**Robot tip rack, 96 filter tips, 50 µL**

**Who and why**
- Labs running liquid-handling robots need disposable filter tips, presented upright for pickup by 1, 8 or 96 nozzles.
- They object to discarding a whole rack with each set of tips. Whatever is not used up should serve again.

**Must fit**
- Deck nest to ANSI/SLAS: foot 127.76 × 85.48 mm ±0.25, corners R3.18, flange 2.41 mm high and at least 1.27 mm wide. The nest supports only the rim.
- Grid of 12 × 8 at 9 mm pitch, A1 at 14.38 and 11.24 mm from the edges.
- Nozzle: cone 4.75 mm across at its end, widening 0.07 mm per mm, driven 7 mm into the tip. It may arrive 0.4 mm off the foot's grid in any direction.
- A sleeve round the nozzle strips the tip off.
- Tips enter 384-well plates: wells 3.3 mm wide, 12 mm deep.

**Targets**
- 50 µL per tip, with at least 5 mm of air under the filter.
- At least 45 mm of reach below the nozzle's end.
- One tip seals at 20 N or less.
- All 96 seal in one press; the rack carries at least 1,000 N for a second.
- Loaded rack: at most 110 mm high and 150 g.
- Refilled by hand, without tools, at 30 N or less each way.
- A robot gripper squeezes the long sides with 20 N. Wherever it grips, the whole rack follows.
- Tip ends are shielded from touch and splashes from below.

**Environment**
- 4 to 40 °C; wiped with 70% ethanol or dilute bleach; irradiated when packed.

**Business**
- 500,000 loaded racks a year.
- Factory cost at most €3.50 per loaded rack.
- Maker: a plastics moulder with a clean room. A mould may have two side actions at most. No gluing, and no handwork on single tips.

## Design

**What the press does to the rack**

The hard moment is the 96-nozzle pickup. It lasts a second, but it pushes on every tip at once, and the nest holds only the rim of the foot. So the force starts all over the deck and must travel out to the walls. The deck must also stay flat enough for the middle tips to seal with the outer ones. I therefore start with the tip, because its sealing force sets the load.

**A seal that 96 nozzles can afford**

If the socket gripped the nozzle's cone over all 7 mm, the contact would be more than ten times as long as a seal needs, and 20 N would be far exceeded. A soft sealing ring would press lightly, but it adds another material to 48 million tips. I let only the last 0.6 mm of the cone stretch a thin neck: 0.4 mm wall, 0.04 mm interference, 0.04/4.75 = 0.8% hoop strain. A free ring of that wall would grip with 5 to 6 N at a friction of 0.3. The wall beside it stiffens it, so I carry 11.5 N as an estimate still to be tested. Ninety-six of them make 1,100 N, and I size the rack for that.

Above the neck the collar is about 0.8 mm thick and relieved from the cone. A short guide band under the mouth, 0.01 mm larger than the cone, keeps the tip square. The price is a narrow window of depth: 0.01/0.07 = 0.14 mm too deep and the band bites as well.

The mouth opens to 6.3 mm, so it catches a nozzle (6.3 − 4.75)/2 = 0.77 mm off. A 7.4 mm lip gives the stripping sleeve a ring 0.55 mm wide. The 6.8 mm collar alone would leave 0.25 mm.

Below the neck sits the filter, a bought porous polyethylene plug 4 mm across and 4 mm long. Its seat narrows from 3.96 to 3.92 mm, which squeezes it by 0.04 to 0.08 mm, and a step to 3.3 mm stops it from being blown down. From there the bore narrows to 1.6 mm and then to a 0.5 mm orifice. That room holds about 106 µL. With 50 µL drawn, the liquid stands 8.6 mm under the filter. The tip is 58 mm long, so 51 mm reach below the nozzle's end. Twelve millimetres above its end it is under 1.8 mm across, which suits the 384-well plate.

**What is thrown away, and what stays**

A one-piece rack is the cheapest to mould, but about 60 g of stand would go into the bin with every refill. I split it at 58 mm height: a base that stays, and a tray that carries the tips. The tray weighs about 36 g. The split costs something: off its base, a tray's tips stick out 17 mm below its skirt, so refills must travel in a carrier, which is still to be drawn and costed.

Each tip hangs by its shoulder in a 5.8 mm hole, with 0.24 mm of play, so it can shift 0.12 mm toward the nozzle. Only weight holds it, so an open rack spills if it is turned over.

**Carrying the middle of the deck**

First I try the tray by itself: a 1.5 mm deck with ribs 14 mm deep round every four holes. The five cross ribs span 76 mm and take about 183 N each. With I near 700 mm⁴ and E at 1,400 MPa, 5FL³/384EI gives about 1.1 mm of sag. The seal has a stroke of 0.6 mm, so the middle tips would leak. Deeper ribs cost material in the piece that gets thrown away.

So the base carries the ribs. Two cross webs at x = ±18 and a long one at y = 0 rise between the tips to 77.5 mm, where the tray's ribs stand on them. If the webs took everything, the rib edges would see 1,100/(0.8 × 250) = 5.5 MPa. The notches where the webs leave the walls are worse; I estimate 20 MPa there, first buckling near 2,800 N and 0.1 mm of dish in the deck, all to be tested. Webs under the floor pass the load on to the walls. They stop 3 mm above the nest, so the rack stands on its rim.

The floor shields the tips. At the bottom of the base it would spoil the wall: the outside widens downward by 1.5° and the inside must narrow by 0.5°, so a 1 mm rim would grow to about 3 mm. I put the floor at 39 mm, 2 mm under the tips, and hollow the base from below. The wall is then 1.7 mm at most above the floor and 1.2 mm below it. Longer tips will need another base.

**Finding the place and holding it**

The webs' ends centre the tray's skirt with 0.05 mm a side, and their sloping tops catch it about 3 mm off. Pairs of web ends only 36 mm apart would let the end columns wander by 0.14 mm, so four fins at x = ±54 stop the tray from turning.

Adding up for the nozzle: 0.4 mm from the brief, 0.09 mm of tray play at a corner tip, with the tray shifted and turned, and 0.12 mm of tip play make 0.61 mm. That leaves 0.16 mm for moulding errors.

Without a catch, a gripper on the tray would leave the base behind. Separate spring clips mean more pieces and more assembly, which works against the cost aim. I hang a latch 26 mm wide inside each long side of the tray. Three braces hold it stiff down to 65 mm, and below that it bends. An eye in it snaps over a barb on the base with 0.8 mm of overlap. Treated as clamped at the braces, it strains by about 1.2%, which PP bears. The barbs' backs slope at 35° from upright, so a firm pull frees the tray. I estimate 10 N on and 6 N off, to be tested. The slope is set by the stiffest roots, as rigid as in that sum, at room temperature. Bent by 0.8 mm over 11 mm, the two latches then press on the barbs with 21 N, and a friction of 0.3 makes the pull off 21 × (0.70 + 0.3)/(1 − 0.3 × 0.70) = 27 N. At 55° it would be about 75 N. The push on bends the latches at their very ends and takes about 25 N. The price is a weaker hold: with no friction at all, the catch gives way at about 3 N. That is five times the base's weight of 0.6 N, but a nest with spring clips may hold the base harder. A finger tab stands 2 mm proud of each long side and stays inside the foot's width.

**Moulds for half a million racks**

Everything we make is polypropylene. It resists ethanol and bleach, bends as a latch, and suits our trade; the tip uses a clear medical grade. Moulds are cut 1.6% larger for shrinkage.

- **Tip:** 96 cavities need 500,000 shots a year. Bore and outside both narrow one way, so nothing is undercut. The gate is at the lip, away from the seal, and the core pin is piloted beyond the orifice to keep the 0.3 mm wall there even.
- **Tray:** 96 core pins form the holes, and the gate is where two ribs cross. The latches' eyes lie below the skirt's edge, where two slides reach them. That uses up our side actions.
- **Base:** a straight pull. The core rises through two hollow posts and forms the barbs' backs. A column in the long web feeds the middle of the floor, so the flange carries no gate.

Assembly: snap the tray on the base, press the filters into the tips by machine, drop 96 tips in, inspect, wrap and irradiate.

**Check against the brief**

- Foot and grid: met at nominal size, the flange with 1.3 mm against 1.27 mm; its width and the ±0.25 mm are to be measured on mouldings.
- Height: met, 99 mm of 110 mm.
- Mass: met by volume, about 120 g of 150 g; to be weighed.
- Air under the filter: met, 8.6 mm against 5 mm. Reach: met, 51 mm against 45 mm. 384 wells: met, under 1.8 mm across in 3.3 mm.
- Nozzle 0.4 mm off: it enters the mouth, with 0.16 mm left for moulding errors. Seating is to be tested, since play lets the tip follow by 0.2 mm at most, and the nozzle or the rack must give the rest. How far the nozzles yield is to be asked of the buyer.
- Stripping by sleeve: to be tested.
- 20 N per tip: to be tested, estimate 11.5 N.
- 1,000 N, and all 96 sealing at once: to be tested.
- Refilling at 30 N: to be tested, estimate 10 N on and 6 N off. With rigid latch roots the sums give 25 N and 27 N at room temperature. PP is stiffer at 4 °C, and a ninth more would bring the pull to 30 N. The cold force must be worked out with the roots' real give; if it is over, the latches must be thinner.
- Gripper squeeze, and lifting by the tray: to be tested, also out of a nest with spring clips, which may hold the base harder than the catch does. Usual clips take 1 to 25 N, and the catch gives way at 3 to 6 N. This stays open until the buyer names the nest's force; if that is higher, the barbs' backs must lie flatter, within the 30 N for refilling.
- Shielded ends: touch is met by the floor. Splashes are to be tested, since the two hollow posts are open at the top, around the latches' ends; if drops get through, those openings must shrink.
- Reuse: met in part. The base stays, but the 36 g tray goes out with each set of tips. Question to the buyer, to be settled before release: is that acceptable, or should empty trays come back in the refill carrier for new tips, at the cost of return freight, washing and inspection? Each return would add a dose of radiation, which embrittles PP, so tests on the latches would have to set how often a tray may come back.
- Temperature and wiping: PP suits both; latch and seal are to be tested at 4 and 40 °C, and after irradiation. A loaded rack must not be autoclaved, because the polyethylene filters may soften and lose their fit.
- Cost: not costed. Before release it must be worked out against the €3.50, with a quote for the filters, 96 to a rack. One family of plastic, moulded-in latches, a single bought part and no glue serve it.

design.py (build123d, millimetres) builds the pieces and their assembly, and ends with product, the parts list, where each made piece names the folder of its shop programs. Its other words: bodies: what moves as one, the first standing still; joins: how the copies of a body hold; joints: a tree, each at 0 in the pose drawn; holds_by: the pair that keeps a setting, or hand, or load; loose: taken away before the rest moves; followers: pushed along until they touch; order: each copy with the way it comes from, and how far; show: about six seconds of the product at work; comes_out: pulls right out; limbs: a latch, tab or flap that bends as part of its piece; carries: the load of its use; yearly: how many are made in a year; spec: the ratings, loads, sizes and flows of such a product; tolerances: datums, sizes and fits that matter, by piece.

FILE: design.py
"""Robot tip rack with 96 filter tips, 50 uL."""
from math import radians, tan

from build123d import *


# Foot and grid: ANSI/SLAS 1, 3 and 4 (SBS plate, short flange, 96 wells)
FOOT_L, FOOT_W, FOOT_R = 127.76, 85.48, 3.18
FLANGE_H, FLANGE_W = 2.41, 1.3
COLUMNS, ROWS, PITCH = 12, 8, 9

# Base and tray share one tapered outside
DRAFT, CORNER_R, EDGE_R = 1.5, 3, 0.4
SEAM_Z, SHOULDER_Z, DECK_Z = 58, 84.5, 93
WALL, ROOT_R, INNER_DRAFT = 1.2, 0.3, 0.5
RIB_T, WEB_T = 0.8, 0.9  # at their free edge: ribs, and the webs that carry the tray

# Base
FLOOR_Z, RIM_T = 39, 1  # a closed floor just under the tips, and the wall above it at the seam
WEB_X, WEB_LOW_Z = 18, 3  # webs above and below the floor carry the deck and brace the walls
GUIDE_H, GUIDE_LEAD, PLAY = 8, 15, 0.05  # the webs' ends lead the skirt in and centre it
FIN_X, FIN_W, FIN_LEAD = 54, 3, 2  # four fins near the corners keep it from turning
FEED_D = 2.2  # a column in the long web leads the melt to the middle of the floor
BARB_L, BARB_Z, BARB_LAND, BARB_OUT = 9, 55, 0.4, 0.8  # a barb on a hollow post in the middle of each long wall
BARB_LEAD, BARB_BACK, SHUT_OFF = 45, 35, 3  # its two ramps and its sides, in degrees from upright

# Tray
DECK_L, DECK_W, DECK_R = 108, 72, 1.5
TAB_L, TAB_OUT, TAB_R, TAB_BLEND = 30, 2, 1, 0.8
DECK_T, HOLE_D, HOLE_MOUTH_D, HOLE_LEAD = 1.5, 5.8, 6.2, 0.5  # tip hole 200 with a lead-in
RIB_H, RIB_DRAFT = 14, 1  # ribs round every four holes
LATCH_L, LATCH_T, LATCH_Z, LATCH_GAP = 26, 1.1, 52.5, 0.3  # a spring latch with an eye behind each tab
BRACE_Z, BRACE_TIP, BRACE_ROOT = 65, 4, 10  # three braces hold the latch down to where it bends
PRELOAD = 0.05  # the eye is drawn so far into the barb's back, and pulls the tray down

# The nozzle, seated in a tip: tip cone 200
CONE_D, CONE_TAPER, CONE_DEPTH, CONE_PRESS = 4.75, 0.07, 7, 0.04

# Tip: heights from the shoulder on which it hangs, depths from its mouth
COLLAR_H, COLLAR_D, SHOULDER_D = 6, 6.8, 6.7
LIP_D, LIP_H = 7.4, 0.8
MOUTH_D, SOCKET_DEPTH = 6.3, 10  # the lead-in's wide end, and the socket's length
BAND_TOP, BAND_END, BAND_PLAY = 0.8, 1.6, 0.01  # a band under the mouth keeps the tip square on the cone
SEAL_TOP, SEAL_LEAD = 6.4, 0.5  # from this depth on, the thin neck seals on the cone's end
TIP_L, TIP_WALL, NECK_D = 58, 0.4, 5.6
SEAT_Z, SEAT_TOP_D, SEAT_D, STEP_D, STEP_H = -11, 3.96, 3.92, 3.3, 1  # the seat grips the filter above a step
KNEE_Z, KNEE_D, ORIFICE_D, END_D = -28, 1.6, 0.5, 1.1
FILTER_D, FILTER_H = 4, 4  # free size, before the seat squeezes it

RIB_Z = DECK_Z - DECK_T - RIB_H
END_Z = COLLAR_H - TIP_L
PLACES = [((c - (COLUMNS - 1) / 2) * PITCH, ((ROWS - 1) / 2 - r) * PITCH) for c in range(COLUMNS) for r in range(ROWS)]  # A1, B1 ... H12


def slope(height, angle=DRAFT):
    return height * tan(radians(angle))


def socket(depth, play):
    """Diameter and height of a place in the tip's socket that has this play on the seated cone."""
    return CONE_D + CONE_TAPER * (CONE_DEPTH - depth) + play, COLLAR_H - depth


# The tip as rows of (diameter, height), from the mouth down to the orifice
BAND = [socket(BAND_TOP, BAND_PLAY), socket(BAND_END, BAND_PLAY)]
RELIEF_H = SEAL_TOP - SEAL_LEAD - BAND_END
BARREL = [socket(SOCKET_DEPTH, -CONE_PRESS), (SEAT_TOP_D, SEAT_Z + FILTER_H), (SEAT_D, SEAT_Z)]
BORE = [
    (MOUTH_D, COLLAR_H), *BAND,  # lead-in and guide band
    (BAND[1][0] - 2 * slope(RELIEF_H, INNER_DRAFT), BAND[1][1] - RELIEF_H),  # the stiff collar stays clear of the cone
    socket(SEAL_TOP, -CONE_PRESS), *BARREL,  # seal and filter seat
    (STEP_D, SEAT_Z), (KNEE_D, KNEE_Z), (ORIFICE_D, END_Z),  # step and room for the liquid
]
SKIN = [
    (LIP_D, COLLAR_H), (LIP_D, COLLAR_H - LIP_H),  # lip for the ejector
    (COLLAR_D, COLLAR_H - LIP_H), (SHOULDER_D, 0), (NECK_D, 0),  # collar and shoulder
    *[(d + 2 * TIP_WALL, z) for d, z in BARREL],  # barrel
    (STEP_D + 2 * TIP_WALL, SEAT_Z - STEP_H), (KNEE_D + 2 * TIP_WALL, KNEE_Z), (END_D, END_Z),  # cone
]


def outline(z, inset=0):
    """Length and width of the rack's tapered outside at height z, less an inset all round."""
    less = 2 * (FLANGE_W + slope(z - FLANGE_H) + inset)
    return FOOT_L - less, FOOT_W - less


# Places (y, z) on the back wall and its catch; the front is their mirror image
def on_wall(z, inset):
    return outline(z, inset)[1] / 2, z


def on_latch(z):
    """The latch's inner and outer face; it carries on the deck's side wall."""
    inner = DECK_W / 2 - WALL + slope(SHOULDER_Z - WALL - z, INNER_DRAFT)
    return (inner, z), (inner + LATCH_T + 2 * slope(z - LATCH_Z, INNER_DRAFT), z)


LATCH_Y = on_latch(BARB_Z)[1][0]
NOSE_Y, POST_Y, SILL_Z = LATCH_Y - BARB_OUT, LATCH_Y + LATCH_GAP, LATCH_Z - LATCH_GAP


def on_lead(z):
    return NOSE_Y + slope(z - BARB_Z - BARB_LAND, BARB_LEAD), z


def on_back(y):
    return y, BARB_Z - (y - NOSE_Y) / slope(1, BARB_BACK)


def stand(part, start, end):
    """Takes a part that is built upward from 0, and stands it at height start, pointing toward height end."""
    return Pos(0, 0, start) * Rot(0 if end > start else 180, 0, 0) * part


def block(size, radius, start, end, draft=DRAFT, edge=0):
    """A block with round corners that has this size at height start and narrows toward height end, where its edge may be rounded."""
    with BuildPart() as part:
        with BuildSketch():
            Rectangle(*size)
        extrude(amount=abs(end - start), taper=draft)
        fillet(part.edges().filter_by(Plane.XY, reverse=True), radius)
        if edge:
            fillet(part.edges().group_by(Axis.Z)[-1], edge)
    return stand(part.part, start, end)


def ribs(xs, ys, start, end, draft=INNER_DRAFT, edge=RIB_T):
    """Cross ribs at xs and long ribs at ys, right through the rack, from their root at height start to their edge at height end."""
    root = edge + 2 * slope(abs(end - start), draft)
    with BuildPart() as part:
        for places, size in ([(x, 0) for x in xs], (root, FOOT_W)), ([(0, y) for y in ys], (FOOT_L, root)):
            with BuildSketch():
                with Locations(places):
                    Rectangle(*size)
            extrude(amount=abs(end - start), taper=draft)
    return stand(part.part, start, end)


def both_sides(profile, length, lean):
    """A (y, z) profile drawn out at the back and at the front. It has this length at the seam, and its ends lean in toward the top."""
    with BuildPart() as part:
        with BuildSketch(Plane.YZ):
            Polygon(*profile, align=None)
            mirror(about=Plane.YZ)
        extrude(amount=length, both=True)
        for way in (1, -1):
            split(bisect_by=Plane((way * length / 2, 0, SEAM_Z), z_dir=(way, 0, slope(1, lean))), keep=Keep.BOTTOM)
    return part.part


def turned(rows):
    """A solid of revolution about z."""
    with BuildPart() as part:
        with BuildSketch(Plane.XZ):
            Polygon((0, rows[-1][1]), *[(d / 2, z) for d, z in reversed(rows)], (0, rows[0][1]), align=None)
        revolve(axis=Axis.Z)
    return part.part


def base_webs():
    """Two cross webs and a long one stand on the floor, and the tray's ribs stand on them."""
    return ribs((-WEB_X, WEB_X), [0], FLOOR_Z, RIB_Z, edge=WEB_T)


def base_room():
    """The room above the floor, in which the tips hang."""
    with BuildPart() as room:
        add(block(outline(SEAM_Z, RIM_T), CORNER_R / 2, SEAM_Z, FLOOR_Z, INNER_DRAFT))
        add(base_webs(), mode=Mode.SUBTRACT)
        fillet(room.edges().group_by(Axis.Z)[0], ROOT_R)
    return room.part


def base_hollow():
    """The room under the floor, less the lower webs, and the room inside the posts up to the barbs' backs."""
    under, roof = FLOOR_Z - WALL, SEAM_Z - WALL
    with BuildPart() as hollow:
        add(block(outline(0, WALL), CORNER_R - WALL, 0, under))
        add(ribs((-WEB_X, WEB_X), [0], under, WEB_LOW_Z), mode=Mode.SUBTRACT)
        fillet(hollow.edges().group_by(Axis.Z)[-1], ROOT_R)
        add(both_sides([on_wall(under - WALL, WALL), on_wall(roof, WALL), on_back(POST_Y), on_back(NOSE_Y),
                        (NOSE_Y - slope(BARB_Z - under + WALL, SHUT_OFF), under - WALL)], BARB_L, SHUT_OFF))
    return hollow.part


def make_base():
    top = SEAM_Z + GUIDE_H
    with BuildPart() as base:
        # foot flange and body
        with BuildSketch():
            RectangleRounded(FOOT_L, FOOT_W, FOOT_R)
        extrude(amount=FLANGE_H)
        fillet(base.edges().group_by(Axis.Z)[-1], EDGE_R)
        add(block(outline(FLANGE_H), CORNER_R, FLANGE_H, SEAM_Z))
        add(base_room(), mode=Mode.SUBTRACT)
        # the webs rise inside the skirt and end in a lead-in; the feed column stands in the long one
        add(base_webs() & block(outline(SEAM_Z, WALL + PLAY), CORNER_R, SEAM_Z, top))
        add(base_webs() & block(outline(top, WALL + PLAY), CORNER_R, top, RIB_Z, GUIDE_LEAD))
        add(turned([(FEED_D, RIB_Z), (FEED_D + 2 * slope(RIB_Z - FLOOR_Z, INNER_DRAFT), FLOOR_Z)]))
        # corner fins, with a lead-in at their top
        with GridLocations(2 * FIN_X, 0, 2, 1):
            add(both_sides([on_wall(FLOOR_Z, RIM_T / 2), on_wall(SEAM_Z, RIM_T / 2), on_wall(SEAM_Z, WALL + PLAY), on_wall(top - GUIDE_H / 2, WALL + PLAY),
                            on_wall(top, WALL + FIN_LEAD), on_wall(top, WALL + FIN_W), on_wall(FLOOR_Z, 2 * WALL + FIN_W)], RIM_T, INNER_DRAFT))
        # posts, stepped back where the latches hang, and their barbs
        add(both_sides([on_wall(FLOOR_Z, WALL / 2), on_wall(SEAM_Z, WALL / 2), on_lead(SEAM_Z), on_lead(SEAM_Z - WALL), (POST_Y, SILL_Z),
                        (NOSE_Y - WALL, SILL_Z), (NOSE_Y - WALL - slope(SILL_Z - FLOOR_Z, SHUT_OFF), FLOOR_Z)], BARB_L + 2 * WALL, SHUT_OFF))
        add(both_sides([on_back(POST_Y + WALL), on_lead(SEAM_Z), on_lead(BARB_Z + BARB_LAND), on_back(NOSE_Y)], BARB_L, SHUT_OFF))
        add(base_hollow(), mode=Mode.SUBTRACT)
    return base.part


def tray_body():
    """The outside of the tray: skirt, raised deck and finger tabs."""
    with BuildPart() as body:
        add(block(outline(SEAM_Z), CORNER_R, SEAM_Z, SHOULDER_Z, edge=EDGE_R))
        add(block((DECK_L, DECK_W), DECK_R, SHOULDER_Z, DECK_Z, edge=EDGE_R))
        fillet(body.faces().filter_by(Plane.XY).sort_by(Axis.Z)[1].inner_wires()[0].edges(), ROOT_R)
        with BuildSketch(Plane.XY.offset(SEAM_Z)):
            RectangleRounded(TAB_L, outline(SEAM_Z, -TAB_OUT)[1], TAB_R)
        extrude(amount=WALL)
        fillet(body.edges(Select.LAST).group_by(Axis.Z)[-1].filter_by(Axis.X).group_by(SortBy.LENGTH)[-1], TAB_BLEND)
    return body.part


def tray_room():
    """The room inside the tray, less the ribs."""
    xs, ys = ([(n - count / 2) * PITCH for n in range(2, count, 2)] for count in (COLUMNS, ROWS))
    with BuildPart() as room:
        add(block(outline(SEAM_Z, WALL), CORNER_R - WALL, SEAM_Z, SHOULDER_Z - WALL, edge=ROOT_R))
        add(block((DECK_L - 2 * WALL, DECK_W - 2 * WALL), WALL / 2, SHOULDER_Z - WALL, DECK_Z - DECK_T))
        add(ribs(xs, ys, DECK_Z - DECK_T, RIB_Z, RIB_DRAFT), mode=Mode.SUBTRACT)
        fillet(room.edges().group_by(Axis.Z)[-1], ROOT_R)
    return room.part


def latch_eyes():
    """The room of the latches' eyes, open to the outside under the skirt. An eye's sill lies on the barb's back."""
    inner, outer = [(y, z + PRELOAD) for y, z in (on_back(LATCH_Y - LATCH_T - LATCH_GAP), on_back(POST_Y))]
    return both_sides([inner, outer, (FOOT_W, outer[1]), (FOOT_W, SEAM_Z), (inner[0], SEAM_Z)], BARB_L + 4 * LATCH_GAP, 0)


def make_tray():
    under, brace_y = DECK_Z - DECK_T, on_latch(BRACE_Z)[0][0]
    braces = both_sides([(brace_y - BRACE_TIP, BRACE_Z), (brace_y + LATCH_T / 2, BRACE_Z), (brace_y, under), (brace_y - BRACE_ROOT, under)], LATCH_L, 0)
    with BuildPart() as tray:
        add(tray_body())
        add(tray_room(), mode=Mode.SUBTRACT)
        # latches, their braces between the tips, and their eyes
        add(both_sides([*on_latch(LATCH_Z), *reversed(on_latch(SHOULDER_Z - WALL))], LATCH_L, -INNER_DRAFT))
        add(braces & ribs((-PITCH, 0, PITCH), [0], under, BRACE_Z))
        add(latch_eyes(), mode=Mode.SUBTRACT)
        # the ribs stay clear of the base's gate
        add(turned([(FEED_D + WALL, RIB_Z + WALL), (FEED_D + 3 * WALL, RIB_Z)]), mode=Mode.SUBTRACT)
        # tip holes
        with Locations([(x, y, DECK_Z) for x, y in PLACES]):
            add(turned([(HOLE_MOUTH_D, 0), (HOLE_D, -HOLE_LEAD), (HOLE_D + 2 * slope(DECK_T, RIB_DRAFT), -HOLE_LEAD - DECK_T)]), mode=Mode.SUBTRACT)
    return tray.part


def make_tip():
    with BuildPart() as tip:
        add(turned(SKIN))
        add(turned(BORE), mode=Mode.SUBTRACT)
    return tip.part


def make_filter():
    with BuildPart() as plug:
        Cylinder(FILTER_D / 2, FILTER_H, align=(Align.CENTER, Align.CENTER, Align.MIN))
    return plug.part


if __name__ == "__main__":
    base, tray, tip, plug = make_base(), make_tray(), make_tip(), make_filter()
    assembly = Compound(children=[
        Location((0, 0, 0)) * base,  # Base-1
        Location((0, 0, 0)) * tray,  # Tray-1
        *[Location((x, y, DECK_Z)) * tip for x, y in PLACES],  # Tip
        *[Location((x, y, DECK_Z + SEAT_Z)) * plug for x, y in PLACES],  # Filter
    ])

UP = [0, 0, 1]
WELLS = [f"tip {row}{c + 1}" for c in range(COLUMNS) for row in "ABCDEFGH"]
TIPS = [f"Tip-{n + 1}" for n in range(len(PLACES))]
FILTERS = [f"Filter-{n + 1}" for n in range(len(PLACES))]
LATCHES = {"front latch": -1, "back latch": 1}
TIP_LIFT, TRAY_LIFT, LATCH_FLEX = 60, 40, 5
BASE_GRIP, TRAY_GRIP = ([0, -outline(z)[1] / 2, z] for z in (SEAM_Z / 2, (SEAM_Z + SHOULDER_Z) / 2))

product = {
    "name": "Robot tip rack with 96 filter tips, 50 uL",
    "yearly": 500000,
    "pieces": {
        "Base": {"folder": "base", "material": "PP", "finish": "#2b2b2b plastic"},
        "Tray": {"folder": "tray", "material": "PP", "finish": "#b558d2 plastic"},
        "Tip": {"folder": "tip", "material": "PP medical", "finish": "clear"},
        "Filter": {"bought": "sintered porous PE filter plug 4 x 4, pores 10 to 20 um", "material": "HDPE", "finish": "white plastic", "grams": 0.03},
    },
    "bodies": {"base": ["Base-1"], "tray": ["Tray-1"], **{well: [t, f] for well, t, f in zip(WELLS, TIPS, FILTERS)}},
    "joins": [[f, t, "press"] for t, f in zip(TIPS, FILTERS)],
    "joints": [
        # the two latches hold the tray, with their eyes under the barbs
        {"name": "tray", "type": "slide", "on": "base", "moves": "tray", "at": [0, 0, SEAM_Z], "axis": UP, "range": [0, TRAY_LIFT], "comes_out": True, "holds_by": ["Tray-1", "Base-1"]},
        *[{"name": well, "type": "slide", "on": "tray", "moves": well, "at": [x, y, DECK_Z], "axis": UP, "range": [0, TIP_LIFT], "loose": True}
          for well, (x, y) in zip(WELLS, PLACES)],
    ],
    "limbs": [
        {"name": latch, "of": "Tray-1", "at": [0, side * (LATCH_Y - LATCH_T / 2), BRACE_Z], "axis": [-side, 0, 0], "range": [0, LATCH_FLEX],
         "box": [[-TAB_L / 2, side * LATCH_Y - 2 * LATCH_T, SILL_Z], [TAB_L / 2, side * LATCH_Y + 2 * LATCH_T, BRACE_Z]]}
        for latch, side in LATCHES.items()
    ],
    "followers": [{"joint": latch, "between": ["Tray-1", "Base-1"], "toward": -1} for latch in LATCHES],
    "order": [
        {"put": ["Base-1"]},
        {"put": ["Tray-1"], "from": UP, "travel": TRAY_LIFT},
        {"group": "tips", "steps": [{"put": TIPS}, {"put": FILTERS, "from": UP, "travel": 20}]},
        {"put": ["@tips"], "from": UP, "travel": TIP_LIFT},
    ],
    "show": [
        {"move": {well: TIP_LIFT for well in WELLS[-ROWS:]}, "seconds": 1.5},
        {"move": {well: 0 for well in WELLS[-ROWS:]}, "seconds": 1.5},
        {"move": {"tray": TRAY_LIFT}, "seconds": 1.5},
        {"move": {"tray": 0}, "seconds": 1.5},
    ],
    "carries": [
        {"on": ["Tray-1"], "newtons": 1100},  # 96 nozzles for a second, spread by the collars over all the holes
        {"on": ["Tip-1"], "newtons": 20},  # one nozzle at its most
    ],
    "tolerances": {"Tip": {"datums": [[(SHOULDER_D + NECK_D) / 4, 0, 0]], "features": [{"at": [0, 0, SEAT_Z + FILTER_H / 2], "size": [-0.04, 0.03]}]}},  # the filter's seat
    "spec": {
        "size": [FOOT_L, FOOT_W, DECK_Z + COLLAR_H],
        "grams": 120,
        "mates": [["Base-1", "SBS plate"], ["Tray-1", "wells 96"], ["Tray-1", "pitch 9"], ["Tray-1", "tip hole 200"], ["Tip-1", "tip 200"]],
        "wetted": TIPS,
        "meets": ["water", "ethanol", "bleach"],
        "range_c": [4, 40],
        # the liquid's path, from the orifice to under the filter; air goes on through the pores to the nozzle
        "flows": [{"of": "water", "bar": 0.1, "in": [*PLACES[0], DECK_Z + END_Z + 0.5], "out": [*PLACES[0], DECK_Z + SEAT_Z - 2], "bore": ORIFICE_D}],
        "acts": [
            {"act": "plate in nest", "mate": "SBS nest", "grip": "Base-1", "at": BASE_GRIP,
             "by": ["the nest's spring clips on the flange"], "curve": [[0, 0], [3, 0], [4, 6], [6, 3], [6.2, 10]], "source": "usual 1 to 25 N"},
            {"act": "plate grip", "mate": "robot gripper", "grip": "Base-1", "at": BASE_GRIP,
             "by": ["the base's long walls"], "curve": [[0, 0], [0.5, 15]], "source": "usual 10 to 20 N"},
            {"act": "tip on", "mate": "tip cone 200", "grip": "Tip-1", "at": [*PLACES[0], DECK_Z + COLLAR_H], "hold": "Tray-1",
             "by": ["the cone's end in the tip's neck"], "curve": [[0, 0], [SEAL_TOP, 0], [CONE_DEPTH, 11.5]], "source": "worked"},
            # the nozzle lifts the tip from inside its socket
            {"act": "lift tip", "joint": WELLS[0], "from": 0, "to": TIP_LIFT, "grip": "Tip-1", "at": [*PLACES[0], DECK_Z + COLLAR_H - LIP_H], "hold": "Base-1",
             "by": [["Tip-1", "Tray-1"]], "curve": [[0, 0.003], [TIP_LIFT, 0.003]], "source": "worked"},
            {"act": "tip eject", "mate": "tip cone 200", "grip": "Tip-1", "at": [*PLACES[0], DECK_Z + COLLAR_H],
             "by": ["the cone's end in the tip's neck"], "curve": [[0, 0], [0.1, 8], [0.6, 0], [CONE_DEPTH, 0]], "source": "worked"},
            {"act": "unclip tray", "joint": "tray", "from": 0, "to": TRAY_LIFT, "grip": "Tray-1", "at": TRAY_GRIP, "hold": "Base-1",
             "by": [["Tray-1", "Base-1"], *LATCHES], "curve": [[0, 2], [1.1, 6], [1.3, 2], [2.9, 2], [3, -3], [3.7, 0.6], [TRAY_LIFT, 0.6]], "source": "worked"},
            {"act": "clip tray on", "joint": "tray", "from": TRAY_LIFT, "to": 0, "grip": "Tray-1", "at": TRAY_GRIP, "hold": "Base-1",
             "by": [["Tray-1", "Base-1"], *LATCHES], "curve": [[TRAY_LIFT, -0.6], [3.7, -0.6], [2.9, 10], [2.7, 2], [1.2, 3], [1.1, -2], [0.1, -1], [0, 10]], "source": "worked"},
        ],
    },
}
